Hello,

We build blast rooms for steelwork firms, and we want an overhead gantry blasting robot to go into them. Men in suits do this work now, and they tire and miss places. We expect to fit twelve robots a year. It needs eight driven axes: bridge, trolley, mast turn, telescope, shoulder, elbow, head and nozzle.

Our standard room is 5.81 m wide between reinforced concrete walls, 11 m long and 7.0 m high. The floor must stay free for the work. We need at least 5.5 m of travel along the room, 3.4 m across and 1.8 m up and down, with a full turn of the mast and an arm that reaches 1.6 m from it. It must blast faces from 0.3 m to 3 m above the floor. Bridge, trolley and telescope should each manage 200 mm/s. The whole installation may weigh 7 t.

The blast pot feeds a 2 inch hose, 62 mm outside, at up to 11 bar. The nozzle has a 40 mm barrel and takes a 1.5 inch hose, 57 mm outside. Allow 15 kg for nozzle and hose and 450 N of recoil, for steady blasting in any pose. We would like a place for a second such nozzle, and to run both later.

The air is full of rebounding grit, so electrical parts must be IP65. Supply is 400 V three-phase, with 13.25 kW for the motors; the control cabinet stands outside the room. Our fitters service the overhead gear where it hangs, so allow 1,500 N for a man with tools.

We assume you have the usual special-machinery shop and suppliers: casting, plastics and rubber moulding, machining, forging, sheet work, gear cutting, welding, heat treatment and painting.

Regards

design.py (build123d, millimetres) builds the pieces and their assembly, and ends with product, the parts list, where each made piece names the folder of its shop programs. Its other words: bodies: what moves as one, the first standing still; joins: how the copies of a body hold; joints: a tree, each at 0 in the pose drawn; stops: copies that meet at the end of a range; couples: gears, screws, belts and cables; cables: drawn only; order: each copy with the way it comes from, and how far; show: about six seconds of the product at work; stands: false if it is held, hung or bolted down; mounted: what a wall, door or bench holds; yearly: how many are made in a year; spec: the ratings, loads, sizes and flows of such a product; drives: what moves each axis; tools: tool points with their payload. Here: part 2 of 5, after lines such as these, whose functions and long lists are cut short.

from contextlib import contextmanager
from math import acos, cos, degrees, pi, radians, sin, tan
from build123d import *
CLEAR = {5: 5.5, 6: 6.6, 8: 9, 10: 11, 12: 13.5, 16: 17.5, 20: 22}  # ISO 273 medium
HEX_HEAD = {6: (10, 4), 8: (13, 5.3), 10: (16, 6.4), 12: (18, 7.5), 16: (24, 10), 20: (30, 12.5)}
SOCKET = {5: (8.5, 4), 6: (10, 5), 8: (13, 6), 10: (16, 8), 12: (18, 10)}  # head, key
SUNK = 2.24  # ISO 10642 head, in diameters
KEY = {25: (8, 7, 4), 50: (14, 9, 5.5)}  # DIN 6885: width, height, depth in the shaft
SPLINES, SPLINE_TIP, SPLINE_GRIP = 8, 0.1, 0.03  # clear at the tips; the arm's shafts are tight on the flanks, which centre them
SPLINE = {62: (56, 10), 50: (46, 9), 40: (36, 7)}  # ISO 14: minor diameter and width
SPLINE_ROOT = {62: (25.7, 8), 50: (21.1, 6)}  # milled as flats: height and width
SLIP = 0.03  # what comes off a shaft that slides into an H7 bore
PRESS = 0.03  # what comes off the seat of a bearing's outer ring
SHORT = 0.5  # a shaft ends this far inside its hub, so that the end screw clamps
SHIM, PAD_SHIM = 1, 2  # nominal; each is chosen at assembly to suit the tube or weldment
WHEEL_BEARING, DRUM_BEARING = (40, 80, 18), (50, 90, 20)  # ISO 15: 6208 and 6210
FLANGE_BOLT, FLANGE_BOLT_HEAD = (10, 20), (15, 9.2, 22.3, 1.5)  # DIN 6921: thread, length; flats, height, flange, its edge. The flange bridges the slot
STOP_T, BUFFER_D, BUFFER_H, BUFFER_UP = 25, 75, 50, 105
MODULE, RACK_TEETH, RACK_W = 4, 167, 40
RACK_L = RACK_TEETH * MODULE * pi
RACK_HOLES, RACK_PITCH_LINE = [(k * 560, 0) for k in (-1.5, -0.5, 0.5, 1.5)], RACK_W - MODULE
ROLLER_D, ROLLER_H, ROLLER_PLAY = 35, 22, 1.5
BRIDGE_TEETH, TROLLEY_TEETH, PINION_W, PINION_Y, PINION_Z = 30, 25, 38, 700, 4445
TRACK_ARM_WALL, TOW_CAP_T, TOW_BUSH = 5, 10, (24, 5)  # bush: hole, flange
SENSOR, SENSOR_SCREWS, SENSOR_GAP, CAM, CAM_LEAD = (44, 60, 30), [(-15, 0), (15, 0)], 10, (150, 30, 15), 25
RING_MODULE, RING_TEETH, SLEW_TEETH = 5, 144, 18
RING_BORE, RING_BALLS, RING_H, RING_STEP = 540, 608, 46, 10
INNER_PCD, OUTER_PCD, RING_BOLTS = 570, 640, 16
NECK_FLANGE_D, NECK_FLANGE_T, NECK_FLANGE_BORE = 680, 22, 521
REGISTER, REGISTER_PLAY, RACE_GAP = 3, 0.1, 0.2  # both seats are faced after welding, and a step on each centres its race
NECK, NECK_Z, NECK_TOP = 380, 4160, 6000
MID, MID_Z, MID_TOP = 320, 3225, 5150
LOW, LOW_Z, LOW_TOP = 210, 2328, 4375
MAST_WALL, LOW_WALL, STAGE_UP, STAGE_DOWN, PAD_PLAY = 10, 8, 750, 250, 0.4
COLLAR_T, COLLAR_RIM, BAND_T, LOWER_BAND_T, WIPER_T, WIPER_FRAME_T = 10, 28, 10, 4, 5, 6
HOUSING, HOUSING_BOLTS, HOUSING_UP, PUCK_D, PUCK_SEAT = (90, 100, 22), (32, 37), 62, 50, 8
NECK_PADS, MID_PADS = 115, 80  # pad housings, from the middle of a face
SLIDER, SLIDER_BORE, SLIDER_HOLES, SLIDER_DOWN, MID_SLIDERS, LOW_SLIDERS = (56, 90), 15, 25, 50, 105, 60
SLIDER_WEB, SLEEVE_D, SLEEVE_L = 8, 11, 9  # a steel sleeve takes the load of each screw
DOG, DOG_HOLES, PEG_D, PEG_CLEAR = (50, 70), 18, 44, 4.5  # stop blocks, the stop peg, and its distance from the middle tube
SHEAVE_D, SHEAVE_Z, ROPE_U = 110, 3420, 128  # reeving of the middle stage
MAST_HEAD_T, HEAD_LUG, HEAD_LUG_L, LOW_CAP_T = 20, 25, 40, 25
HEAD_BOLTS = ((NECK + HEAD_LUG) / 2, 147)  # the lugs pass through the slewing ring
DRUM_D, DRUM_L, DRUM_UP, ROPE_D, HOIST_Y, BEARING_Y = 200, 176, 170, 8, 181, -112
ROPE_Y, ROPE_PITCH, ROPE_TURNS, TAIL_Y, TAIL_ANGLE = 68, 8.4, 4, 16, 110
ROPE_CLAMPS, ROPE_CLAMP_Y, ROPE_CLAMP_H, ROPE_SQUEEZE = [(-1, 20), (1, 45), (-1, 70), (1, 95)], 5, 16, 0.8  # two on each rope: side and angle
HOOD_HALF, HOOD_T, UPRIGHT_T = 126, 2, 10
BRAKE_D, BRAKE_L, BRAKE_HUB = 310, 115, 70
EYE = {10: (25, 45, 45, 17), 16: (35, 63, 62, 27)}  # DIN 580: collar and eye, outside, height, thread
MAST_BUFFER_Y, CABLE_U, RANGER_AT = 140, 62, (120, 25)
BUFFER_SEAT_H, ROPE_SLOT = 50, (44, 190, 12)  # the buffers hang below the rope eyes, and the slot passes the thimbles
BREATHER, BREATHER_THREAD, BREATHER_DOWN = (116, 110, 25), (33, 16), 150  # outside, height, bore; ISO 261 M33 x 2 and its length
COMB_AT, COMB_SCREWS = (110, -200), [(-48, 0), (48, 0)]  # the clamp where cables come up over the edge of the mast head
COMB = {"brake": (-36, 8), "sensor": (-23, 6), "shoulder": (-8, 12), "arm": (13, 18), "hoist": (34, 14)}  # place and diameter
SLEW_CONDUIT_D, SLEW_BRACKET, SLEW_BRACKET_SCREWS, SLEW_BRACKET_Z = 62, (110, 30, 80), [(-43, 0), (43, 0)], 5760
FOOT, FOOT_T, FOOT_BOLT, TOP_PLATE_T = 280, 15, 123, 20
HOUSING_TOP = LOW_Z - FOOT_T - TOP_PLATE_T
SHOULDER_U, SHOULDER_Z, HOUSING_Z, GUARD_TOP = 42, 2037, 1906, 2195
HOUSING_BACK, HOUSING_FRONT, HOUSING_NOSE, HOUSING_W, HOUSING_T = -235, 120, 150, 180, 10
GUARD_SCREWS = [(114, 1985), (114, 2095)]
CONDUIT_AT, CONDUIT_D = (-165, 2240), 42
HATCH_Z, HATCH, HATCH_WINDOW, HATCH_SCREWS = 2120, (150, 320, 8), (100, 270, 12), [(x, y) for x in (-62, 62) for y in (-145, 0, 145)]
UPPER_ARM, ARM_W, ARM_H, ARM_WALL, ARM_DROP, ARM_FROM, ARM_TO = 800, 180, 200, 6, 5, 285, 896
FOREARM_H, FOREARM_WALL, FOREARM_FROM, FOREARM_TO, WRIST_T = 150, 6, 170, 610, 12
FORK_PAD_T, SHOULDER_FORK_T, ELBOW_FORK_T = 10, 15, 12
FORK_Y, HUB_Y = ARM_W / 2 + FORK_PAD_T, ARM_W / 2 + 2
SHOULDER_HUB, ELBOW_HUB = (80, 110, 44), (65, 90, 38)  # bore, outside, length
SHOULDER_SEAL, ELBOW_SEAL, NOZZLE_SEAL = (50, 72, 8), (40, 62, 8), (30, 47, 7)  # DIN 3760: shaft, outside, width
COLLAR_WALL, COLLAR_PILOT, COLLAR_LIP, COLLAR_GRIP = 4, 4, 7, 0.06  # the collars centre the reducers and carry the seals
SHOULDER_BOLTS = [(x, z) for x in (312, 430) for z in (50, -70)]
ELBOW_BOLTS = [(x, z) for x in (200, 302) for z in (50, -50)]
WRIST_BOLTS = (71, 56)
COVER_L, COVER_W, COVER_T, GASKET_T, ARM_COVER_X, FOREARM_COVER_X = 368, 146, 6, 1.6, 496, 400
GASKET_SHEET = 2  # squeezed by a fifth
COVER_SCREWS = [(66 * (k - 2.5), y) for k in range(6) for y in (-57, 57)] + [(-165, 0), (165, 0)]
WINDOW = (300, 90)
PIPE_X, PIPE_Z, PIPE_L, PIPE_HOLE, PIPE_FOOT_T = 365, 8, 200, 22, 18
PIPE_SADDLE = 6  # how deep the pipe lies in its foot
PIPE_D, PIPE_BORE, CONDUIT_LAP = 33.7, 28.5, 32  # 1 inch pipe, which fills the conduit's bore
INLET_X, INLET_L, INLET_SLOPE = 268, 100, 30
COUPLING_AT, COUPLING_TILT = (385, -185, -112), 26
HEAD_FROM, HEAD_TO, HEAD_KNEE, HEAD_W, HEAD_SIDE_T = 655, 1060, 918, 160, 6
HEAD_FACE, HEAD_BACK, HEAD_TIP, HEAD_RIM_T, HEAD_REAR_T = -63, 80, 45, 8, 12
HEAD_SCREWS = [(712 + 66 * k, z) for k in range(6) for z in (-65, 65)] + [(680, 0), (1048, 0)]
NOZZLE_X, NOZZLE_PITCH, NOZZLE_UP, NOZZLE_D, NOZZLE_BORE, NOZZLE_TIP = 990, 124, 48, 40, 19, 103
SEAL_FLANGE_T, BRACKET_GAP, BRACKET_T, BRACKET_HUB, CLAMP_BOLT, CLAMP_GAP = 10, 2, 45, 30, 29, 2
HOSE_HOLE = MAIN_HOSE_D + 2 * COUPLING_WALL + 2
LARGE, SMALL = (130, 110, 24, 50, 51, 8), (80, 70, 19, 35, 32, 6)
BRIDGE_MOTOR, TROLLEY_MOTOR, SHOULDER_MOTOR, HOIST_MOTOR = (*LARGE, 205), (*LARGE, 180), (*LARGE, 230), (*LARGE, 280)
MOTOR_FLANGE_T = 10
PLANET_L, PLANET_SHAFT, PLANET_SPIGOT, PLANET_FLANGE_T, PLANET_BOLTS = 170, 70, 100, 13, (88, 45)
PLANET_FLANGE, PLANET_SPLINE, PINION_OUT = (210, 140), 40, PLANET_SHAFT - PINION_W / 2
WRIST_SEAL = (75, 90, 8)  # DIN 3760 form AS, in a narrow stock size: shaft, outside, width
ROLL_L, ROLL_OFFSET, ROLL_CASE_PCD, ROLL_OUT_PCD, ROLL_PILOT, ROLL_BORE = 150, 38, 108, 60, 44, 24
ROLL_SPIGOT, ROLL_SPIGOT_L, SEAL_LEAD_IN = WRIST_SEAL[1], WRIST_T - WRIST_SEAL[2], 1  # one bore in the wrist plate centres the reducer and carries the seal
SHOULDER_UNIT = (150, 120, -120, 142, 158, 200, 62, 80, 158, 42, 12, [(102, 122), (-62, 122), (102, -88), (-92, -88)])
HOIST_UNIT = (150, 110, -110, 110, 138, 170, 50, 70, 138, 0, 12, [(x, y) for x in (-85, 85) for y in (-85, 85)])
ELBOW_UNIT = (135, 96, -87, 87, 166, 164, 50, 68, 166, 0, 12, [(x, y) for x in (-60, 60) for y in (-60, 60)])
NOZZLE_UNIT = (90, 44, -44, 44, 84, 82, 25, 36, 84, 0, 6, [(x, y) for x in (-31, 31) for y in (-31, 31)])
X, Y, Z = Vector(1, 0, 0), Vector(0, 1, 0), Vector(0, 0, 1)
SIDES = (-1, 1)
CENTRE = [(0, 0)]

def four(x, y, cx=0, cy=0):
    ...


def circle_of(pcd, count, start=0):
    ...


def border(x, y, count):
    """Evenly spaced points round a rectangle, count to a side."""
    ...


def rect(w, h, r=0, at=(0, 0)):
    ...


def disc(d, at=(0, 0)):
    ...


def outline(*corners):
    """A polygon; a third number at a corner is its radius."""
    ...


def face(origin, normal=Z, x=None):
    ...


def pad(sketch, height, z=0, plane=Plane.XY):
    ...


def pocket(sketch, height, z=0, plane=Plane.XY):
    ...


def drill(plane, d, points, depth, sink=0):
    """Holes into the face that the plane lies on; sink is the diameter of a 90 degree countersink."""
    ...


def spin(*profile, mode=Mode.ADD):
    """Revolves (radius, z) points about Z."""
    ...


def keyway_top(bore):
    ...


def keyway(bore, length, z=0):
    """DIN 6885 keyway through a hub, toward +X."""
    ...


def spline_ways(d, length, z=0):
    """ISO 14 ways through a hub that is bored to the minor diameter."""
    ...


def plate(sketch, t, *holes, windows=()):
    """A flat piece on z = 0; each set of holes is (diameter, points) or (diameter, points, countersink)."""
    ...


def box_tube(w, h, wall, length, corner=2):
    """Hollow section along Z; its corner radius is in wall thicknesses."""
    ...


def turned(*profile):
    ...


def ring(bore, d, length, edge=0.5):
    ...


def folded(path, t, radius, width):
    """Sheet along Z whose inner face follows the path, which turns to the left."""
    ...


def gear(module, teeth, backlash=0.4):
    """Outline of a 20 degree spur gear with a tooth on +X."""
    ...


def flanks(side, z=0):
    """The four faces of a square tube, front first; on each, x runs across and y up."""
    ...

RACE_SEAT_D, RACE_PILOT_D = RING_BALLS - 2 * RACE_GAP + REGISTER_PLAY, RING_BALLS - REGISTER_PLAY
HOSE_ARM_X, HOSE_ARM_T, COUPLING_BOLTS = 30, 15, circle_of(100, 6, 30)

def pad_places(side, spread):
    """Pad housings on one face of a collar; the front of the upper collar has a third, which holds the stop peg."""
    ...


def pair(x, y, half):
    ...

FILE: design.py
def make_lower_tube():
    with BuildPart() as tube:
        add(box_tube(LOW, LOW, LOW_WALL, LOW_TOP - LOW_Z))
        for flank in flanks(LOW):
            drill(flank, 8, [p for s in SIDES for p in pair(s * LOW_SLIDERS, LOW_TOP - LOW_Z - SLIDER_DOWN, SLIDER_HOLES)], LOW_WALL)
    return tube.part


FIXTURE_HOLE, FIXTURE_HOLES = 6.5, circle_of(560, 4, 45)  # they hold the flange while it is faced


def make_neck_flange():
    t = NECK_FLANGE_T + REGISTER
    with BuildPart() as flange:
        pad(disc(NECK_FLANGE_D), NECK_FLANGE_T)
        pad(disc(RACE_PILOT_D), t)
        for d, points in ((NECK_FLANGE_BORE, CENTRE), (CLEAR[12], circle_of(OUTER_PCD, RING_BOLTS)), (FIXTURE_HOLE, FIXTURE_HOLES)):
            drill(Plane.XY.offset(t), d, points, t)
    return flange.part


def make_neck_gusset():
    return plate(outline((0, 0), (0, -130), (8, -130), (72, -8), (72, 0)), 10)


def collar_band(side):
    places = pad_places(side, NECK_PADS)
    return plate(rect(NECK - 4 * MAST_WALL, 2 * HOUSING_UP), BAND_T, *[((PUCK_D if x else PEG_D) + 1, [(x, 0)]) for x in places], (8, [p for x in places for p in four(*HOUSING_BOLTS, x)]))


def make_collar_band():
    return collar_band(1)


def make_collar_front_band():
    return collar_band(0)


def lower_band(*holes):
    bolts = [p for s in SIDES for p in four(*HOUSING_BOLTS, s * MID_PADS)]
    return plate(rect(MID - 4 * MAST_WALL, 2 * HOUSING_UP), LOWER_BAND_T, (PUCK_D + 1, [(s * MID_PADS, 0) for s in SIDES]), (CLEAR[8], bolts), *holes)


def make_lower_front_band():
    return lower_band()


def make_lower_side_band():
    return lower_band((CLEAR[12], pair(0, 0, DOG_HOLES)))


def wiper_screws(tube):
    return border(tube / 2 + COLLAR_RIM - 12, tube / 2 + COLLAR_RIM - 12, 4)


def collar_frame(tube, t, opening, radius, d):
    return plate(rect(tube + 2 * COLLAR_RIM, tube + 2 * COLLAR_RIM, 12), t, (d, wiper_screws(tube)), windows=[rect(opening, opening, radius)])


def make_upper_collar_flange():
    return collar_frame(NECK, COLLAR_T, NECK - 2 * MAST_WALL + 2, MAST_WALL, 8)


def make_lower_collar_flange():
    return collar_frame(MID, COLLAR_T, MID - 2 * MAST_WALL + 2, MAST_WALL, 8)


def half_frame(tube, t, opening, radius, gap=0.4):
    """Half of a wiper or of its frame: the halves go on from the sides."""
    a, b = tube / 2 + COLLAR_RIM, opening / 2
    shape = outline((gap, -a), (a, -a, 12), (a, a, 12), (gap, a), (gap, b), (b, b, radius), (b, -b, radius), (gap, -b))
    return plate(shape, t, (CLEAR[8], [p for p in wiper_screws(tube) if p[0] > 0]))


def make_upper_wiper():
    return half_frame(NECK, WIPER_T, MID - 2, 2 * MAST_WALL - 1, 0)


def make_lower_wiper():
    return half_frame(MID, WIPER_T, LOW - 2, 2 * LOW_WALL - 1, 0)


def make_upper_wiper_frame():
    return half_frame(NECK, WIPER_FRAME_T, MID + 42, 2 * MAST_WALL)  # 22 mm of the lip bend freely, up and down


def make_lower_wiper_frame():
    return half_frame(MID, WIPER_FRAME_T, LOW + 50, 2 * LOW_WALL)


def make_upper_grit_lip():
    return plate(rect(NECK - 10, 36), 6)


def make_lower_grit_lip():
    return plate(rect(MID - 10, 36), 6)


def make_pad_housing():
    w, h, t = HOUSING
    with BuildPart() as housing:
        pad(rect(w, h, 10), t)
        drill(Plane.XY.offset(t), CLEAR[8], four(*HOUSING_BOLTS), t, 8 * SUNK)
        drill(face((0, 0, 0), -Z), PUCK_D, CENTRE, PUCK_SEAT)
    return housing.part


def puck(length):
    r = PUCK_D / 2 - 0.15
    return turned((0, 0), (r - 1, 0), (r, 1), (r, length - 1), (r - 1, length), (0, length))


def make_upper_guide_pad():
    return puck((NECK - MID) / 2 + BAND_T + PUCK_SEAT - PAD_SHIM - PAD_PLAY)


def make_lower_guide_pad():
    return puck((MID - LOW) / 2 + LOWER_BAND_T + PUCK_SEAT - PAD_SHIM - PAD_PLAY)


def make_stop_peg():
    """Its head is shut in between band and housing, so that it cannot creep onto the tube."""
    head, r, neck, length = PUCK_D / 2 - 0.15, PEG_D / 2 - 0.15, PUCK_SEAT - 0.1, (NECK - MID) / 2 + BAND_T + PUCK_SEAT - PEG_CLEAR
    return turned((0, 0), (head - 1, 0), (head, 1), (head, neck), (r, neck), (r, length - 1), (r - 1, length), (0, length))


def make_pad_shim():
    return plate(disc(PUCK_D - 0.4), PAD_SHIM)


def make_slider_shim():
    return plate(rect(*SLIDER), PAD_SHIM, (CLEAR[8], pair(0, 0, SLIDER_HOLES)))


def slider(t):
    with BuildPart() as block:
        pad(rect(*SLIDER), t)
        drill(Plane.XY.offset(t), SLEEVE_D, pair(0, 0, SLIDER_HOLES), t)
        drill(Plane.XY.offset(t), SLIDER_BORE, pair(0, 0, SLIDER_HOLES), t - SLIDER_WEB)
    return block.part


def make_middle_slider():
    return slider((NECK - MID) / 2 - MAST_WALL - PAD_SHIM - PAD_PLAY)


def make_lower_slider():
    return slider((MID - LOW) / 2 - MAST_WALL - PAD_SHIM - PAD_PLAY)


def make_stop_dog():
    return plate(rect(*DOG), 15)


def make_stop_block():
    return plate(rect(*DOG), 40, (12, pair(0, 0, DOG_HOLES)))


def make_reeving_sheave():
    r = SHEAVE_D / 2
    return turned((12.5, 0), (r + 5, 0), (r + 5, 4), (r - 3, 8), (r - 3, 12), (r + 5, 16), (r + 5, 20), (12.5, 20))


def make_sheave_pin():
    with BuildPart() as pin:
        spin((0, 0), (12, 0), (12.4, 0.4), (12.4, 32.5), (18, 32.5), (18, 37), (0, 37))
        drill(face((0, 0, 0), -Z), 10, CENTRE, 22)
    return pin.part


KEEPER_D = 10
KEEPER_DOWN = SHEAVE_D / 2 + 6.5 + KEEPER_D / 2  # 1.5 mm under the sheave's rim


def make_sheave_spacer():
    end, tip = -SHEAVE_D - 25, KEEPER_DOWN + 14
    shape = outline((end, -25, 20), (25, -25, 20), (25, tip, 15), (-25, tip, 15), (-25, 25, 10), (end, 25, 20))
    return plate(shape, 12, (25.5, CENTRE), (10, [(-SHEAVE_D, 0)]))


def make_rope_keeper():
    return plate(disc(KEEPER_D), 21)


def make_lower_tube_cap():
    side = [(115, -120), (115, -90), (ROPE_U + 17, -60), (ROPE_U + 17, 60), (115, 90), (115, 120)]
    return plate(outline(*side, *[(-x, -y) for x, y in side]), LOW_CAP_T, (16, pair(0, 0, ROPE_Y)), (10, [(s * ROPE_U, 0) for s in SIDES]), windows=[rect(50, 130, 20, (s * CABLE_U, 0)) for s in SIDES])


def make_cable_saddle():
    return plate(disc(84), 54, (76, CENTRE))


def make_head_lug():
    return plate(rect(HEAD_LUG, HEAD_LUG), HEAD_LUG_L, (12, CENTRE))


REEVING_EYES = [(s * ROPE_U, s * SHEAVE_D) for s in SIDES]


def make_mast_head():
    shape = outline((-275, COMB_AT[1], 20), (230, COMB_AT[1], 20), (230, 200, 20), (45, 280, 20), (-275, 280, 20))
    small = pair(CABLE_U, 0, 32) + [(RANGER_AT[0] + x, RANGER_AT[1]) for x, _ in SENSOR_SCREWS]
    openings = (44, [(CABLE_U, 0)]), (21, [(RANGER_AT[0], RANGER_AT[1] + 20)])
    with BuildPart() as head:
        pad(shape, MAST_HEAD_T)
        pocket(rect(*ROPE_SLOT), MAST_HEAD_T)
        for d, points in ((CLEAR[12], four(*HEAD_BOLTS)), (10, REEVING_EYES), (5, small), *openings):
            drill(Plane.XY.offset(MAST_HEAD_T), d, points, MAST_HEAD_T)
        drill(face((*COMB_AT, MAST_HEAD_T / 2), -Y), 5, COMB_SCREWS, 13)
    return head.part


def make_buffer_seat():
    with BuildPart() as seat:
        pad(rect(70, 70), BUFFER_SEAT_H)
        drill(Plane.XY.offset(BUFFER_SEAT_H), 12, CENTRE, 20)
    return seat.part


BRAKE_BOLTS, RETAINER_BOLTS = circle_of(278, 6), circle_of(112, 4)


def upright(half, t, *holes):
    return plate(outline((-half, -DRUM_UP), (half, -DRUM_UP), (half, half - 5, 25), (-half, half - 5, 25)), t, *holes)


def collar_seat(unit):
    return unit[7] + 2 * COLLAR_WALL


def unit_shim(unit):
    reach, nose, low, high = unit[:4]
    return plate(rect(reach + nose - 2, high - low - 10, 8, ((reach - nose) / 2, (high + low) / 2)), SHIM, (collar_seat(unit) + 2, CENTRE), (CLEAR[unit[10]], unit[11]))


def make_hoist_shim():
    return unit_shim(HOIST_UNIT)


def make_shoulder_shim():
    return unit_shim(SHOULDER_UNIT)


def make_elbow_shim():
    return unit_shim(ELBOW_UNIT)


HOOD_FOLD = [(HOOD_HALF, -DRUM_UP), (HOOD_HALF, HOOD_HALF - 5), (-HOOD_HALF, HOOD_HALF - 5), (-HOOD_HALF, -DRUM_UP)], HOOD_T, 25
HOOD_FROM = HOIST_Y - HOIST_UNIT[4] / 2 - SHIM
HOOD_SEATS = [face((x, y, UPRIGHT_T / 2), way) for x, y, way in ((HOOD_HALF, -30, X), (-HOOD_HALF, -30, -X), (0, HOOD_HALF - 5, Y))]
HOOD_SCREWS = [(-75, 0), (75, 0)]


def make_hoist_upright():
    with BuildPart() as stand:
        add(upright(HOOD_HALF, UPRIGHT_T, (HOIST_UNIT[7] + 4, CENTRE), (CLEAR[12], HOIST_UNIT[11])))
        for seat in HOOD_SEATS:
            drill(seat, 5, HOOD_SCREWS, 16)
    return stand.part


def make_drum_hood():
    """It closes drum, ropes and rope slot between the two uprights."""
    with BuildPart() as hood:
        add(folded(*HOOD_FOLD, HOOD_FROM - BEARING_Y))
        for seat in HOOD_SEATS:
            drill(seat.offset(HOOD_T), CLEAR[5], HOOD_SCREWS, HOOD_T)
    return hood.part


def make_bearing_upright():
    return upright(BRAKE_D / 2 + 10, DRUM_BEARING[2], (DRUM_BEARING[1] - PRESS, CENTRE), (10, BRAKE_BOLTS), (6, RETAINER_BOLTS))


def make_bearing_retainer():
    return plate(disc(130), 5, (82, CENTRE), (CLEAR[6], RETAINER_BOLTS))


BARREL_R = (DRUM_D - ROPE_D) / 2
ROPE_CLAMP_SEATS = [Rot(0, 0, -angle) * face((BARREL_R, 0, s * ROPE_CLAMP_Y), X, s * Y).location for s, angle in ROPE_CLAMPS]


def make_hoist_drum():
    r = BARREL_R
    with BuildPart() as drum:
        spin((26, 0), (r + 18, 0), (r + 18, 5), (r, 8), (r, DRUM_L - 8), (r + 18, DRUM_L - 5), (r + 18, DRUM_L), (26, DRUM_L), (25, DRUM_L - 1), (25, 1))
        keyway(50, DRUM_L)
        for seat in ROPE_CLAMP_SEATS:
            drill(Plane(Pos(0, 0, DRUM_L / 2) * seat), 8, CENTRE, 20)
    return drum.part


def key_seat(d, at, length):
    w, _, deep = KEY[d]
    with BuildSketch(mode=Mode.PRIVATE) as slot:
        SlotOverall(length, w)
    pocket(slot.sketch, deep, plane=face((d / 2 - deep, 0, at), X, Z))


def tap_ends(start, end):
    drill(Plane.XY.offset(end), 12, CENTRE, 26)
    drill(face(Z * start, -Z), 12, CENTRE, 26)


DRUM_ENDS = (BEARING_Y - DRUM_BEARING[2] - BRAKE_HUB, HOIST_Y + HOIST_UNIT[8] / 2)
DRUM_SHAFT = (DRUM_ENDS[0] + SHORT, DRUM_ENDS[1] - SHORT)
DRUM_KEYS = [(DRUM_ENDS[0] + 36, 63), (0, 90), (HOIST_Y, 90)]
SHOULDER_END, ELBOW_END = HUB_Y + SHOULDER_HUB[2], HUB_Y + ELBOW_HUB[2]


def make_drum_shaft():
    r, (start, end) = (DRUM_BEARING[0] - SLIP) / 2, DRUM_SHAFT
    with BuildPart() as shaft:
        spin((0, start), (r - 1, start), (r, start + 1), (r, end - 1), (r - 1, end), (0, end))
        tap_ends(start, end)
        for at, length in DRUM_KEYS:
            key_seat(DRUM_BEARING[0], at, length)
    return shaft.part


def make_drum_spacer():
    with BuildPart() as spacer:
        spin(*ring(50.4, 64, -BEARING_Y - DRUM_L / 2))
        keyway(50, -BEARING_Y - DRUM_L / 2)
    return spacer.part


# ---------------------------------------------------------------- shoulder housing
def make_mast_foot():
    return plate(rect(FOOT, FOOT, 16), FOOT_T, (CLEAR[12], border(FOOT_BOLT, FOOT_BOLT, 3)), windows=[rect(LOW - 20, LOW - 20, 10)])


def make_housing_top():
    a, b = FOOT / 2, HOUSING_W / 2 + 25
    return plate(outline((a, -a, 16), (a, a, 16), (-a, a), (HOUSING_BACK - 10, b, 10), (HOUSING_BACK - 10, -b, 10), (-a, -a)), TOP_PLATE_T, (12, border(FOOT_BOLT, FOOT_BOLT, 3)), windows=[rect(LOW - 20, 150, 10)])


SHOULDER_UNIT_BOLTS = [(SHOULDER_U - y, SHOULDER_Z + x) for x, y in SHOULDER_UNIT[11]]


def from_foot(points):
    return [(u, z - HOUSING_Z) for u, z in points]


def make_housing_side():
    shape = outline(*from_foot([(HOUSING_BACK, HOUSING_Z), (HOUSING_NOSE, HOUSING_Z), (HOUSING_NOSE, GUARD_TOP), (HOUSING_FRONT, GUARD_TOP), (HOUSING_FRONT, HOUSING_TOP), (HOUSING_BACK, HOUSING_TOP)]))
    return plate(shape, HOUSING_T, (CLEAR[12], from_foot(SHOULDER_UNIT_BOLTS)), (6, from_foot(GUARD_SCREWS)), (32, from_foot([CONDUIT_AT])), (collar_seat(SHOULDER_UNIT), from_foot([(SHOULDER_U, SHOULDER_Z)])))


def seal_collar(unit, seal):
    """It is pressed through the link's wall, whose outside is z = 0, into the reducer's recess."""
    r, sleeve, bore, seat = (collar_seat(unit) + COLLAR_GRIP) / 2, unit[7] / 2 + 0.5, seal[0] / 2 + 3, seal[1] / 2
    nose, top, floor = (unit[4] - ARM_W) / 2 - COLLAR_PILOT, COLLAR_LIP, COLLAR_LIP - seal[2]
    outside = [(r - 1, nose), (r, nose + 1), (r, 0), (r + 3, 0), (r + 3, top - 0.5), (r + 2.5, top)]
    inside = [(seat + 0.5, top), (seat, top - 0.5), (seat, floor), (bore, floor), (bore, nose + COLLAR_PILOT + 1), (sleeve, nose + COLLAR_PILOT + 1), (sleeve, nose)]
    return turned(*outside, *inside)


def make_shoulder_collar():
    return seal_collar(SHOULDER_UNIT, SHOULDER_SEAL)


HOUSING_IN, TERMINAL_U = HOUSING_W - 2 * HOUSING_T, -165


def make_housing_floor():
    return plate(rect(HOUSING_NOSE - HOUSING_BACK, HOUSING_IN, at=((HOUSING_NOSE + HOUSING_BACK) / 2, 0)), 8, (CLEAR[6], pair(TERMINAL_U, 0, 40)))


def make_housing_back():
    low, high = HOUSING_Z + 8 - HATCH_Z, HOUSING_TOP - HATCH_Z
    return plate(rect(HOUSING_IN, high - low, at=(0, (high + low) / 2)), 8, (6, HATCH_SCREWS), windows=[rect(*HATCH_WINDOW)])


def make_hatch():
    return plate(rect(*HATCH), COVER_T, (CLEAR[6], HATCH_SCREWS, 6 * SUNK))


def make_hatch_gasket():
    return plate(rect(*HATCH), GASKET_SHEET, (CLEAR[6], HATCH_SCREWS), windows=[rect(*HATCH_WINDOW)])


def wrapper(back, front):
    """Inner line, thickness and radius of a sheet folded round the front of the housing."""
    w = HOUSING_W / 2
    return [(back, -w), (front, -w), (front, w), (back, w)], 3, 12


GUARD_FRONT = 172
BROW_FOLD, GUARD_FOLD = wrapper(25, HOUSING_FRONT + 12), wrapper(103, GUARD_FRONT)


def make_housing_brow():
    return folded(*BROW_FOLD, HOUSING_TOP - GUARD_TOP - 1)


def make_housing_guard():
    w = HOUSING_W / 2
    with BuildPart() as guard:
        add(folded(*GUARD_FOLD, GUARD_TOP - HOUSING_Z))
        drill(Plane.XZ.offset(w + 3), CLEAR[6], from_foot(GUARD_SCREWS), HOUSING_W + 6)
        drill(Plane.XZ.offset(w + 3), 30, from_foot(SHOULDER_UNIT_BOLTS[2:]), HOUSING_W + 6)  # the reducer's bolts bear on the housing itself
    return guard.part


def make_guard_lid():
    w, back = HOUSING_W / 2 + 2, HOUSING_FRONT + 16
    return plate(outline((back, -w), (GUARD_FRONT + 2, -w, 14), (GUARD_FRONT + 2, w, 14), (back, w)), 3)


def arm_shaft(unit, seal, half):
    """Splined where it is pressed into the reducer, and plain under seals and clamping sets."""
    d, middle, end = unit[6], unit[4] / 2 - 1, half - SHORT
    r, seat, width, (root, flat) = (d - SLIP) / 2, (seal[0] - SLIP) / 2, SPLINE[d][1] + SPLINE_GRIP, SPLINE_ROOT[d]
    side = [(r, middle - 1), (r - 1, middle), (seat + 1, middle), (seat, middle + 1), (seat, end - 3), (seat - 1, end), (0, end)]
    with BuildPart() as shaft:
        spin(*side, *[(x, -z) for x, z in side[::-1]])
        tap_ends(-end, end)
        for k in range(SPLINES):
            for s in SIDES:
                pocket(rect(10, flat, at=(root + 5, s * (width + flat) / 2)), 2 * end, -end, Plane.XY.rotated((0, 0, 360 * k / SPLINES)))
    return shaft.part


def make_shoulder_shaft():
    return arm_shaft(SHOULDER_UNIT, SHOULDER_SEAL, SHOULDER_END)


def make_elbow_shaft():
    return arm_shaft(ELBOW_UNIT, ELBOW_SEAL, ELBOW_END)


def hub(unit, bore, d, length):
    """The fork sits against its flange, whose skirt reaches over the collar and shields the seal."""
    a, b, skirt, flange = bore / 2, d / 2 - 0.15, collar_seat(unit) / 2 + 4, FORK_Y - HUB_Y
    return turned((skirt, 0), (d / 2 + 3, 0), (d / 2 + 4, 1), (d / 2 + 4, flange), (b, flange), (b, length - 2), (b - 2, length), (a + 1, length), (a, length - 1), (a, COLLAR_LIP), (skirt, COLLAR_LIP))


def make_shoulder_hub():
    return hub(SHOULDER_UNIT, *SHOULDER_HUB)


def make_elbow_hub():
    return hub(ELBOW_UNIT, *ELBOW_HUB)


CAP_T = 12


def shaft_cap(d):
    r, b, s = d / 2, CLEAR[12] / 2, 6 * SUNK
    return turned((b, 0), (r, 0), (r, 5), (r - 2, 7), (r - 12, 7), (r - 17, CAP_T), (s, CAP_T), (b, CAP_T - s + b))


def make_shoulder_cap():
    return shaft_cap(92)


def make_elbow_cap():
    return shaft_cap(76)


# ---------------------------------------------------------------- arm
def arm_tube(h, wall, start, end, drop, cover_x):
    """A link's box along X, with the window and screw holes of its cover."""
    top = Plane.XY.offset(h / 2 - drop).shift_origin((cover_x, 0, h / 2 - drop))
    add(face((start, 0, -drop), X, Y) * box_tube(ARM_W, h, wall, end - start))
    pocket(rect(*WINDOW, 12), wall, -wall, top)
    drill(top, 6, COVER_SCREWS, wall)


def make_upper_arm_tube():
    side = Plane.XZ.offset(ARM_W / 2)
    with BuildPart() as tube:
        arm_tube(ARM_H, ARM_WALL, ARM_FROM, ARM_TO, ARM_DROP, ARM_COVER_X)
        drill(side, collar_seat(ELBOW_UNIT), [(UPPER_ARM, 0)], ARM_W)
        drill(side, CLEAR[12], [(UPPER_ARM + x, z) for x, z in ELBOW_UNIT[11]], ARM_W)
        drill(side, 12, SHOULDER_BOLTS, ARM_W)
        drill(side, 40, [(PIPE_X, PIPE_Z)], ARM_W)
    return tube.part


def make_elbow_collar():
    return seal_collar(ELBOW_UNIT, ELBOW_SEAL)


INLET_SLOT = (96, 32, 15, (INLET_X - 28, 0))


def make_forearm_tube():
    side = Plane.XZ.offset(ARM_W / 2)
    with BuildPart() as tube:
        arm_tube(FOREARM_H, FOREARM_WALL, FOREARM_FROM, FOREARM_TO, 0, FOREARM_COVER_X)
        drill(side, 12, ELBOW_BOLTS, ARM_W)
        pocket(rect(*INLET_SLOT), ARM_W, -ARM_W, side)
    return tube.part


def make_upper_arm_cap():
    return plate(rect(ARM_W - ARM_WALL, ARM_H - ARM_WALL, 9), 4)


ELBOW_LID_SCREWS = four(66, 58)


def make_elbow_lid():
    return plate(rect(ARM_W, ARM_H, 12, (0, -ARM_DROP)), COVER_T, (CLEAR[6], ELBOW_LID_SCREWS, 6 * SUNK))


def make_lid_gasket():
    return plate(rect(ARM_W, ARM_H, 12, (0, -ARM_DROP)), GASKET_SHEET, (CLEAR[6], ELBOW_LID_SCREWS))


def make_forearm_cap():
    return plate(rect(ARM_W - FOREARM_WALL, FOREARM_H - FOREARM_WALL, 8), 4)


def make_arm_cover():
    return plate(rect(COVER_L, COVER_W, 6), COVER_T, (CLEAR[6], COVER_SCREWS, 6 * SUNK))


def make_arm_gasket():
    return plate(rect(COVER_L, COVER_W, 6), GASKET_SHEET, (CLEAR[6], COVER_SCREWS), windows=[rect(*WINDOW, 12)])


def make_shoulder_fork_pad():
    return plate(rect(164, 160, 8, (371, -ARM_DROP)), FORK_PAD_T, (12, SHOULDER_BOLTS), (40, [(PIPE_X, PIPE_Z)]))


def make_elbow_fork_pad():
    return plate(rect(160, 136, 8, (252, 0)), FORK_PAD_T, (12, ELBOW_BOLTS), windows=[rect(*INLET_SLOT)])


def make_shoulder_fork():
    shape = outline((-70, 64, 66), (-70, -58, 62), (150, -105, 60), (460, -105, 12), (460, 76, 12), (300, 85, 60))
    return plate(shape, SHOULDER_FORK_T, (SHOULDER_HUB[1], CENTRE), (CLEAR[12], SHOULDER_BOLTS), windows=[rect(16, 54, 7, (108, -10)), rect(60, 24, 11, (PIPE_X, PIPE_Z))])


def make_elbow_fork():
    shape = outline((-58, 54, 54), (-58, -54, 54), (170, -68), (325, -68, 12), (325, 68, 12), (170, 68))
    return plate(shape, ELBOW_FORK_T, (ELBOW_HUB[1], CENTRE), (CLEAR[12], ELBOW_BOLTS), windows=[rect(54, 24, 11, (INLET_X, 0))])


def make_pipe_foot():
    """A saddle that closes round the cable's way out of the pipe, seal-welded to pipe and fork."""
    length = 130
    with BuildPart() as foot:
        pad(rect(length, 40, 6), PIPE_FOOT_T)
        pocket(rect(60, PIPE_HOLE, 10), PIPE_FOOT_T)
        pocket(disc(PIPE_D, (0, PIPE_FOOT_T - PIPE_SADDLE + PIPE_D / 2)), length, -length / 2, Plane.YZ)
    return foot.part


def make_conduit_pipe():
    with BuildPart() as pipe:
        pad(disc(PIPE_D), PIPE_L, -PIPE_L / 2)
        pocket(disc(PIPE_BORE), PIPE_L, -PIPE_L / 2)
        drill(Plane.YZ.offset(PIPE_D / 2), PIPE_HOLE, CENTRE, PIPE_D / 2)
    return pipe.part


def make_inlet_pipe():
    with BuildPart() as pipe:
        pad(disc(PIPE_D), INLET_L + 50, -50)
        pocket(disc(PIPE_BORE), INLET_L + 50, -50)
        split(bisect_by=Plane((0, 0, 0), z_dir=(cos(radians(INLET_SLOPE)), 0, sin(radians(INLET_SLOPE)))))
    return pipe.part


def make_coupling_bracket():
    reach = -COUPLING_AT[1] - FORK_Y - SHOULDER_FORK_T
    return plate(outline((-62, -62, 58), (62, -62, 58), (62, 5), (reach, 12), (reach, 85), (-62, 62, 50)), 10, (HOSE_HOLE, CENTRE), (8, COUPLING_BOLTS))


def make_corner_block():
    x, y = ARM_W / 2 - FOREARM_WALL - WRIST_BOLTS[0], FOREARM_H / 2 - FOREARM_WALL - WRIST_BOLTS[1]
    return plate(outline((x, y, FOREARM_WALL), (x - 30, y), (x - 30, y - 8), (x - 8, y - 30), (x, y - 30)), 15, (10, CENTRE))


def make_wrist_plate():
    return plate(rect(ARM_W, FOREARM_H, 2 * FOREARM_WALL), WRIST_T, (ROLL_SPIGOT, CENTRE, ROLL_SPIGOT + 2 * SEAL_LEAD_IN), (CLEAR[10], four(*WRIST_BOLTS)), (CLEAR[8], circle_of(ROLL_CASE_PCD, 6, 30)))


SHIELD_L = HEAD_FROM - FOREARM_TO - WRIST_T - 2


def make_wrist_shield():
    return plate(disc(133), SHIELD_L, (125, CENTRE))


# ---------------------------------------------------------------- head and nozzle
HEAD_IN, HEAD_RIM_FROM = HEAD_W - 2 * HEAD_SIDE_T, HEAD_FROM + HEAD_REAR_T
HEAD_MIDDLE, HEAD_OPENING = ((HEAD_RIM_FROM + HEAD_TO) / 2, 0), (345, 110, 8, (864.5, 0))


def make_head_side():
    return plate(outline((HEAD_FROM, -20), (HEAD_RIM_FROM, HEAD_FACE), (HEAD_TO, HEAD_FACE), (HEAD_TO, HEAD_TIP, 8), (HEAD_KNEE, HEAD_BACK), (HEAD_FROM, HEAD_BACK)), HEAD_SIDE_T)


def make_head_rear():
    return plate(rect(HEAD_BACK - HEAD_FACE, HEAD_IN, at=((HEAD_BACK + HEAD_FACE) / 2, 0)), HEAD_REAR_T, (ROLL_PILOT, CENTRE), (CLEAR[8], circle_of(ROLL_OUT_PCD, 6)))


HEAD_FOLD = [(HEAD_TO - 4, HEAD_FACE + HEAD_RIM_T), (HEAD_TO - 4, HEAD_TIP - 3), (HEAD_KNEE, HEAD_BACK - 4), (HEAD_RIM_FROM, HEAD_BACK - 4)], 4, 5


def make_head_back():
    return folded(*HEAD_FOLD, HEAD_IN)


def make_head_rim():
    return plate(rect(HEAD_TO - HEAD_RIM_FROM, HEAD_IN, at=HEAD_MIDDLE), HEAD_RIM_T, (6, HEAD_SCREWS), windows=[rect(*HEAD_OPENING)])


def make_head_gasket():
    return plate(rect(HEAD_TO - HEAD_RIM_FROM, HEAD_W, 4, HEAD_MIDDLE), GASKET_SHEET, (CLEAR[6], HEAD_SCREWS), windows=[rect(*HEAD_OPENING)])


def make_head_cover():
    unit_bolts = [(NOZZLE_X + x, y) for x, y in NOZZLE_UNIT[11]]
    return plate(rect(HEAD_TO - HEAD_RIM_FROM, HEAD_W, 4, HEAD_MIDDLE), COVER_T, (CLEAR[6], HEAD_SCREWS, 6 * SUNK), (CLEAR[6], unit_bolts), (40, [(NOZZLE_X, 0)]))


def make_seal_flange():
    t, seat, floor = SEAL_FLANGE_T, NOZZLE_SEAL[1] / 2, SEAL_FLANGE_T - NOZZLE_SEAL[2]
    with BuildPart() as flange:  # seat for a DIN 3760 seal 30 x 47 x 7
        spin((16, 0), (50.5, 0), (50.5, 4.5), (50, 5), (34, 5), (31, t), (seat + 0.5, t), (seat, t - 0.5), (seat, floor), (16, floor))
        drill(Plane.XY.offset(5), CLEAR[6], NOZZLE_UNIT[11], 5)
    return flange.part


NOZZLE_COLLAR = COVER_T + SEAL_FLANGE_T + BRACKET_GAP
NOZZLE_KEYS = [(-42, 50), (NOZZLE_COLLAR + BRACKET_HUB / 2, 25)]


def make_nozzle_shaft():
    """The land under the seal is induction hardened and plunge ground."""
    r, land, start, end = (25 - SLIP) / 2, NOZZLE_SEAL[0] / 2, SHORT - NOZZLE_UNIT[8], NOZZLE_COLLAR + BRACKET_HUB - SHORT
    with BuildPart() as shaft:
        spin((0, start), (r - 1, start), (r, start + 1), (r, 0), (land - 1, 0), (land, 2), (land, NOZZLE_COLLAR), (r, NOZZLE_COLLAR), (r, end - 1), (r - 1, end), (0, end))
        drill(Plane.XY.offset(end), 8, CENTRE, 20)
        drill(face(Z * start, -Z), 8, CENTRE, 20)
        for at, length in NOZZLE_KEYS:
            key_seat(25, at, length)
    return shaft.part


def make_nozzle_washer():
    return plate(disc(32), 4, (CLEAR[8], CENTRE))


def make_nozzle_bracket():
    """Two saddles on a hub. The nozzles lie along Z and the shaft along Y."""
    c, top = NOZZLE_PITCH / 2, NOZZLE_UP - CLAMP_GAP / 2
    half = [(30, 0, 3), (c + 36, 22, 6), (c + 36, top), (c - 36, top), (24, BRACKET_HUB, 7)]
    with BuildPart() as bracket:
        pad(outline(*half, *[(-x, *rest) for x, *rest in half[::-1]]), BRACKET_T)
        drill(Plane.XY.offset(BRACKET_T), NOZZLE_D, [(s * c, NOZZLE_UP) for s in SIDES], BRACKET_T)
        drill(face((0, top, BRACKET_T / 2), Y, X), 6, [(s * c + k * CLAMP_BOLT, 0) for s in SIDES for k in SIDES], 14)
        seat = face((0, BRACKET_HUB, BRACKET_T / 2), Y, Z)
        drill(seat, 25, CENTRE, BRACKET_HUB)
        pocket(rect(keyway_top(25), KEY[25][0], at=(keyway_top(25) / 2, 0)), BRACKET_HUB, -BRACKET_HUB, seat)  # DIN 6885 keyway
    return bracket.part


CLAMP_EAR = 16


def make_nozzle_clamp():
    half = [(36, CLAMP_GAP / 2), (36, CLAMP_EAR, 1.5), (20, CLAMP_EAR, 7), (12, 27, 14)]
    with BuildPart() as clamp:
        pad(outline(*half, *[(-x, *rest) for x, *rest in half[::-1]]), BRACKET_T)
        drill(Plane.XY.offset(BRACKET_T), NOZZLE_D, CENTRE, BRACKET_T)
        drill(face((0, CLAMP_EAR, BRACKET_T / 2), Y, X), CLEAR[6], [(s * CLAMP_BOLT, 0) for s in SIDES], CLAMP_EAR)
    return clamp.part


# ---------------------------------------------------------------- bought parts
def screw(standard, d, length):
    with BuildPart() as bolt:
        r = d / 2
        if standard == "ISO10642":
            spin((0, 0), (r * SUNK, 0), (r, r - r * SUNK), (r, -length), (0, -length))
        elif standard == "ISO7380":
            spin((0, 0.55 * d), (0.4 * d, 0.55 * d), (0.7 * d, 0.34 * d), (0.875 * d, 0.08 * d), (0.875 * d, 0), (r, 0), (r, -length), (0, -length))
        else:
            pad(disc(d), length, -length)
        if standard == "ISO4017":
            with BuildSketch():
                RegularPolygon(HEX_HEAD[d][0] / 2, 6, major_radius=False)
            extrude(amount=HEX_HEAD[d][1])
        else:
            top = {"ISO4762": d, "ISO7380": 0.55 * d, "ISO10642": 0}[standard]
            if standard == "ISO4762":
                pad(disc(SOCKET[d][0]), d)
            with BuildSketch(Plane.XY.offset(top)):
                RegularPolygon(SOCKET[d][1] / 2 - 0.5 * (top < d), 6, major_radius=False)
            extrude(amount=-0.4 * d, mode=Mode.SUBTRACT)
    return bolt.part


def make_flange_bolt():
    (d, length), (flats, height, flange, edge) = FLANGE_BOLT, FLANGE_BOLT_HEAD
    with BuildPart() as bolt:
        spin((0, -length), (d / 2, -length), (d / 2, 0), (flange / 2, 0), (flange / 2, edge), (flats / 2 - 0.5, 2 * edge), (0, 2 * edge))
        with BuildSketch():
            RegularPolygon(flats / 2, 6, major_radius=False)
        extrude(amount=height)
    return bolt.part


def key(d, length):
    w, h, _ = KEY[d]
    with BuildPart() as part:
        with BuildSketch():
            SlotOverall(length, w)
        extrude(amount=h)
    return part.part


def bearing_ring(size, outer):
    bore, d, w = size
    race = bore + 0.32 * (d - bore)
    return turned(*(ring(race + 0.2, d, w, 1) if outer else ring(bore, race, w, 1)))


def make_circlip():
    return plate(disc(83.4), 2.5, (71, [(1.5, 0)]), windows=[rect(20, 14, at=(38, 0))])


def brake_profile(play):
    return [(32 + play, 0), (32 + play, 14 - play), (125 + play, 14 - play), (125 + play, 26 + play), (32 + play, 26 + play), (32 + play, BRAKE_HUB)]


def make_drum_brake_case():
    with BuildPart() as case:
        spin(*brake_profile(0.1), (60, BRAKE_HUB), (60, BRAKE_L), (BRAKE_D / 2, BRAKE_L), (BRAKE_D / 2, 0))
        drill(Plane.XY.offset(BRAKE_L), CLEAR[10], BRAKE_BOLTS, BRAKE_L)
    return case.part


def make_drum_brake_rotor():
    with BuildPart() as rotor:
        spin((25, 0), *brake_profile(0), (25, BRAKE_HUB))
        keyway(50, BRAKE_HUB)
    return rotor.part


def shaft_seal(shaft, d, w):
    a, b = shaft / 2, d / 2 + 0.1
    return turned((a - 0.3, 1), (a + 2, 0), (a + 2, 4), (b - 2.6, 4), (b - 2.6, 0), (b, 0), (b, w), (a + 1, w))


def clamping_set(seal, hub, count, thread):
    """Two cones that a ring of screws draws together, shown as they sit tight on shaft and hub."""
    bore, d, length = seal[0] - SLIP, hub[0], hub[2] - COLLAR_LIP - thread - 1
    with BuildPart() as cones:
        spin(*ring(bore, d, length))
        for at in circle_of((seal[0] + d) / 2, count):
            pad(disc(SOCKET[thread][0], at), thread, length)
    return cones.part


def grommet(hole, wall):
    r = hole / 2 + 0.4
    return turned((r - 3, -wall), (r, -wall), (r, 0), (r + 4, 0), (r + 4, 2), (r + 3, 3), (r - 2, 3), (r - 3, 2))

def make_cable_entry():
    return plate(rect(56, 80, 8), 22, (CLEAR[5], pair(0, 0, 32)), (COMB["arm"][1] + 0.4, [(0, 10)]), (COMB["shoulder"][1] + 0.4, [(0, -10)]))


def make_cable_clamp():
    with BuildPart() as clamp:
        pad(rect(110, 24, 4), 30)
        drill(Plane.XY.offset(30), CLEAR[5], COMB_SCREWS, 30)
        for x, d in COMB.values():
            drill(Plane.XZ.offset(12), d + 0.4, [(x, 15)], 24)
    return clamp.part


def make_tow_bush():
    hole, flange = TOW_BUSH
    return turned((4.2, -TOW_CAP_T / 2), (hole / 2, -TOW_CAP_T / 2), (hole / 2, 0), (15, 0), (15, flange), (4.2, flange))


def make_roller_washer():
    return plate(disc(35), 5, (13, CENTRE))


def make_rope_clamp():
    """Only its heel stands on the drum; the bolt in the middle presses its groove into the rope."""
    rope, axis = TAIL_Y - ROPE_CLAMP_Y, Plane.XZ.shift_origin((0, 0, -BARREL_R))
    with BuildPart() as clamp:
        pad(rect(26, 28), ROPE_CLAMP_H + 2, -2)
        pocket(disc(2 * BARREL_R), 30, -15, axis)
        pocket(disc(2 * BARREL_R + 10), 25, -15, axis)
        with Locations(axis.offset(-rope)):
            Torus(DRUM_D / 2 - ROPE_SQUEEZE, ROPE_D / 2, mode=Mode.SUBTRACT)
        drill(Plane.XY.offset(ROPE_CLAMP_H), CLEAR[8], CENTRE, ROPE_CLAMP_H)
    return clamp.part


ADJUSTER_UP, ADJUSTER_THREAD, ADJUSTER_L = 45, 65, 80


def make_rope_adjuster():
    """A stud that is screwed up through the cap; the rope is swaged into a swivel under it."""
    root = ADJUSTER_UP - ADJUSTER_THREAD
    with BuildPart() as stud:
        spin((0, ADJUSTER_UP), (5, ADJUSTER_UP), (5, root), (9, root), (9, root - 20), (5.5, root - 24), (5.5, -ADJUSTER_L), (0, -ADJUSTER_L))
        with BuildSketch(Plane.XY.offset(ADJUSTER_UP)):
            RegularPolygon(2.5, 6, major_radius=False)
        extrude(amount=-5, mode=Mode.SUBTRACT)
    return stud.part


def make_lock_nut():
    with BuildPart() as nut:
        with BuildSketch():
            RegularPolygon(HEX_HEAD[10][0] / 2, 6, major_radius=False)
            Circle(5, mode=Mode.SUBTRACT)
        extrude(amount=8.4)
    return nut.part


def make_conduit_bracket():
    w, t, h = SLEW_BRACKET
    with BuildPart() as bracket:
        pad(rect(w, t, 6), h)
        drill(Plane.XZ.offset(t / 2), SLEW_CONDUIT_D, [(0, h / 2)], t)
        drill(Plane.XY.offset(h), CLEAR[8], SLEW_BRACKET_SCREWS, h)
    return bracket.part


def make_crush_sleeve():
    r = SLEEVE_D / 2
    return turned((4.2, 0), (r, 0), (r, SLIDER_WEB), (7.2, SLIDER_WEB), (7.2, SLEEVE_L), (4.2, SLEEVE_L))


def make_track_roller():
    r = ROLLER_D / 2
    return turned((6, 0), (12, 0), (12, 4), (r - 1, 4), (r, 5), (r, ROLLER_H - 1), (r - 1, ROLLER_H), (6, ROLLER_H))


def make_breather_filter():
    """The air that the stages displace goes through it, and not past the wipers."""
    (d, h, bore), (thread, length) = BREATHER, BREATHER_THREAD
    outside = [(thread / 2, -length), (thread / 2, 0), (25, 0), (25, 16), (d / 2, 16, 3), (d / 2, h, 12), (0, h)]
    return turned((0, h / 2), (bore / 2, h / 2), (bore / 2, -length), *outside)


def make_buffer():
    r = BUFFER_D / 2
    return turned((0, -16), (6, -16), (6, 0), (r, 0), (r, BUFFER_H - 4), (r - 4, BUFFER_H), (0, BUFFER_H))


def eye_bolt(d):
    eye, outside, height, thread = EYE[d]
    t = (outside - eye) / 2
    with BuildPart() as bolt:
        add(face((-t / 2, 0, height - outside / 2), X) * turned(*ring(eye, outside, t, 0.3 * t)))
        pocket(disc(outside), 5, -5)
        spin((0, -thread), (d / 2, -thread), (d / 2, 0), (eye / 2, 0), (0.4 * eye, 0.6 * t), (0, 0.6 * t))
    return bolt.part


def make_rack():
    p, pitch_line, lean = MODULE * pi, RACK_W - MODULE, tan(radians(20))
    flank = lambda z: p / 4 - 0.15 - (z - pitch_line) * lean
    root = RACK_W - 2.25 * MODULE
    teeth = [((k + 0.5) * p - RACK_L / 2 + s * flank(z), z) for k in range(RACK_TEETH) for s, z in ((-1, root), (-1, RACK_W), (1, RACK_W), (1, root))]
    side = Plane.XZ.offset(RACK_W / 2)
    with BuildPart() as rack:
        pad(outline((RACK_L / 2, root), (RACK_L / 2, 0), (-RACK_L / 2, 0), (-RACK_L / 2, root), *teeth), RACK_W, -RACK_W, side)
        drill(face((0, 0, 0), -Z), 10, RACK_HOLES, 18)
    return rack.part


def pinion(module, teeth):
    with BuildPart() as wheel:
        pad(gear(module, teeth), PINION_W, PLANET_SHAFT - PINION_W)
        pocket(disc(SPLINE[PLANET_SPLINE][0]), PLANET_SHAFT)
        spline_ways(PLANET_SPLINE, PLANET_SHAFT)
    return wheel.part


def make_ring_inner_race():
    r = RING_BALLS / 2 - RACE_GAP
    with BuildPart() as race:
        spin((RING_BORE / 2, 0), (r, 0), (r, -21), (r + 7, -28), (r, -35), (r, -RING_H), (RING_BORE / 2, -RING_H))
        drill(Plane.XY, 12, circle_of(INNER_PCD, RING_BOLTS), 25)
    return race.part


def make_ring_outer_race():
    r, low = RING_BALLS / 2, -RING_H - RING_STEP
    with BuildPart() as race:
        pad(gear(RING_MODULE, RING_TEETH), RING_H, low)
        spin((0, 0), (r, 0), (r, -21), (r + 7, -28), (r, -35), (r, low), (0, low), mode=Mode.SUBTRACT)
        drill(face(Z * low, -Z), 12, circle_of(OUTER_PCD, RING_BOLTS), 25)
    return race.part


MOTOR_KEY = {19: 6, 24: 8}


def rotor_profile(size, play):
    """Shaft, magnets, brake disc and encoder disc."""
    f, _, d, shaft, _, _, length = size
    steps = [(d / 2, 24), (0.29 * f, 0.6 * length), (d / 2, 0.68 * length), (0.27 * f, 0.72 * length), (d / 3, 0.88 * length), (0.2 * f, 0.9 * length)]
    points, z = [(0, shaft)], shaft
    for k, (r, depth) in enumerate(steps):
        end = -depth + play * (1 if k % 2 == 0 else -1)
        points += [(r + play, z), (r + play, end)]
        z = end
    return [*points, (0, z)]


def socket_z(size):
    """The mouth of a motor's socket: at its back, but on the shoulder motor by the flange."""
    return -54 if size == SHOULDER_MOTOR else 12 - size[6]


def motor_case(size):
    f, spigot, _, _, b, m, length = size
    with BuildPart() as case:
        pad(rect(f, f), length - 24, 24 - length)
        for at in four(b + 12 - m / 3, b + 12 - m / 3):
            pocket(rect(36, 36, 6, at), length, -length)
        pad(disc(0.75 * f), 24, -length)
        pad(rect(f, f, f / 10), MOTOR_FLANGE_T, -MOTOR_FLANGE_T)
        pad(disc(spigot), 3)
        pad(rect(18, 14, 3, (0, f / 2 + 4)), 20, socket_z(size) + 18)
        pad(disc(20, (0, f / 2 + 12)), 40, socket_z(size))  # keyed socket for power, brake and encoder
        drill(Plane.XY, CLEAR[m], four(b, b), MOTOR_FLANGE_T)
        spin(*rotor_profile(size, 0.1), mode=Mode.SUBTRACT)
    return case.part


def motor_rotor(size):
    d, shaft = size[2:4]
    with BuildPart() as rotor:
        spin(*rotor_profile(size, 0))
        pad(rect(6, MOTOR_KEY[d], at=(d / 2 - 0.5, 0)), shaft - 12, 9)
    return rotor.part


def input_profile(size, reach, play):
    """Clamping sleeve and first pinion of a reducer, from the motor's flange."""
    d, shaft = size[2:4]
    r = d / 2 + 6 + play
    return [(d / 2, 6 - play), (r, 6 - play), (r, shaft + 4 + play), (8 + play, shaft + 4 + play), (8 + play, reach + play), (0, reach + play)]


def reducer_input(size, reach):
    d, shaft = size[2:4]
    with BuildPart() as sleeve:
        spin(*input_profile(size, reach, 0), (0, shaft + 1), (d / 2, shaft + 1))
        pocket(rect(6, MOTOR_KEY[d], at=(d / 2, 0)), shaft)
    return sleeve.part


def motor_seat(size, reach, plane):
    """Cuts the spigot recess, the room of the input and the tapped holes; the plane's z is the motor's."""
    _, spigot, d, _, b, m = size[:6]
    room = turned((0, 0), (spigot / 2, 0), (spigot / 2, 3.5), (d / 2 + 4, 3.5), (d / 2 + 4, 5.9), *input_profile(size, reach, 0.1)[1:])
    add(plane * room, mode=Mode.SUBTRACT)
    drill(face(plane.origin, -plane.z_dir, plane.x_dir), m, four(b, b), 2 * m + 1)


def carrier_profile(play):
    return [(9, -90 - play), (50 + play, -90 - play), (50 + play, -30 + play), (25 + play, -30 + play), (25 + play, PLANET_SHAFT - PINION_W)]


PLANET_REACH = PLANET_L - 66


def make_planetary_case():
    with BuildPart() as case:
        pad(rect(*PLANET_FLANGE, 16), PLANET_FLANGE_T, -PLANET_FLANGE_T)
        pad(disc(PLANET_SPIGOT - SLIP), 8)
        pad(disc(126), PLANET_L, -PLANET_L)
        pad(rect(LARGE[0], LARGE[0], 13), 22, -PLANET_L)
        drill(Plane.XY, CLEAR[12], four(*PLANET_BOLTS), PLANET_FLANGE_T)
        spin((0, -90.1), *carrier_profile(0.1), (0, PLANET_SHAFT - PINION_W), mode=Mode.SUBTRACT)
        motor_seat(LARGE, PLANET_REACH + 1, Plane.XY.offset(-PLANET_L))
    return case.part


def make_planetary_output():
    minor, width = SPLINE[PLANET_SPLINE]
    r, root, end = (minor - SLIP) / 2, PLANET_SHAFT - PINION_W, PLANET_SHAFT - SHORT
    with BuildPart() as carrier:
        spin((0, -65), (9, -65), *carrier_profile(0), (r, root), (r, end - 1), (r - 1, end), (0, end))
        for k in range(SPLINES // 2):
            pad(rect(PLANET_SPLINE, width), PINION_W - 2, root, Plane.XY.rotated((0, 0, 360 * k / SPLINES)))
        drill(Plane.XY.offset(PLANET_SHAFT), 12, CENTRE, 28)
    return carrier.part


def wheel_profile(unit, play):
    w, wheel, _, sleeve = unit[4:8]
    return [(sleeve / 2 + play, -w / 2), (sleeve / 2 + play, -w / 4 - play), (wheel / 2 + play, -w / 4 - play), (wheel / 2 + play, w / 4 + play), (sleeve / 2 + play, w / 4 + play), (sleeve / 2 + play, w / 2)]


def angle_reach(unit):
    return unit[0] - ((unit[5] / 2 + 1) ** 2 - max(unit[9] - 8, 0) ** 2) ** 0.5


def angle_motor(unit):
    return face((unit[0], unit[9], 0), -X, Z)


def angle_case(unit, motor, nose_holes=(), collars=False):
    reach, nose, low, high, w = unit[:5]
    with BuildPart() as case:
        pad(rect(high - low, w, 8, ((high + low) / 2, 0)), reach + nose, -nose, Plane.YZ)
        spin((0, -w / 2), *wheel_profile(unit, 0.1), (0, w / 2), mode=Mode.SUBTRACT)
        motor_seat(motor, angle_reach(unit) + 2, angle_motor(unit))
        drill(Plane.XY.offset(w / 2), unit[10], unit[11], 20)
        drill(face(-Z * w / 2, -Z), unit[10], [(x, -y) for x, y in unit[11]], 20)
        if collars:
            for s in SIDES:
                drill(face(s * Z * w / 2, s * Z), collar_seat(unit) + COLLAR_GRIP + 2 * SLIP, CENTRE, COLLAR_PILOT + 1)
        if nose_holes:
            drill(face(-X * nose, -X, Z), 6, nose_holes, 14)
    return case.part


def angle_output(unit, splined=False):
    w, shaft = unit[4], unit[6]
    bore, ways = (SPLINE[shaft][0], spline_ways) if splined else (shaft, keyway)
    with BuildPart() as wheel:
        spin((bore / 2, -w / 2), *wheel_profile(unit, 0), (bore / 2, w / 2))
        ways(shaft, w, -w / 2)
    return wheel.part


ROLL_OUT, ROLL_REACH = HEAD_FROM - FOREARM_TO, ROLL_L - 56


def roll_profile(play):
    land = WRIST_SEAL[0] / 2 + play
    return [(47 + play, -55 - play), (47 + play, -22 + play), (land, -22 + play), (land, ROLL_OUT - 3 * SEAL_LEAD_IN), (land - SEAL_LEAD_IN, ROLL_OUT)]
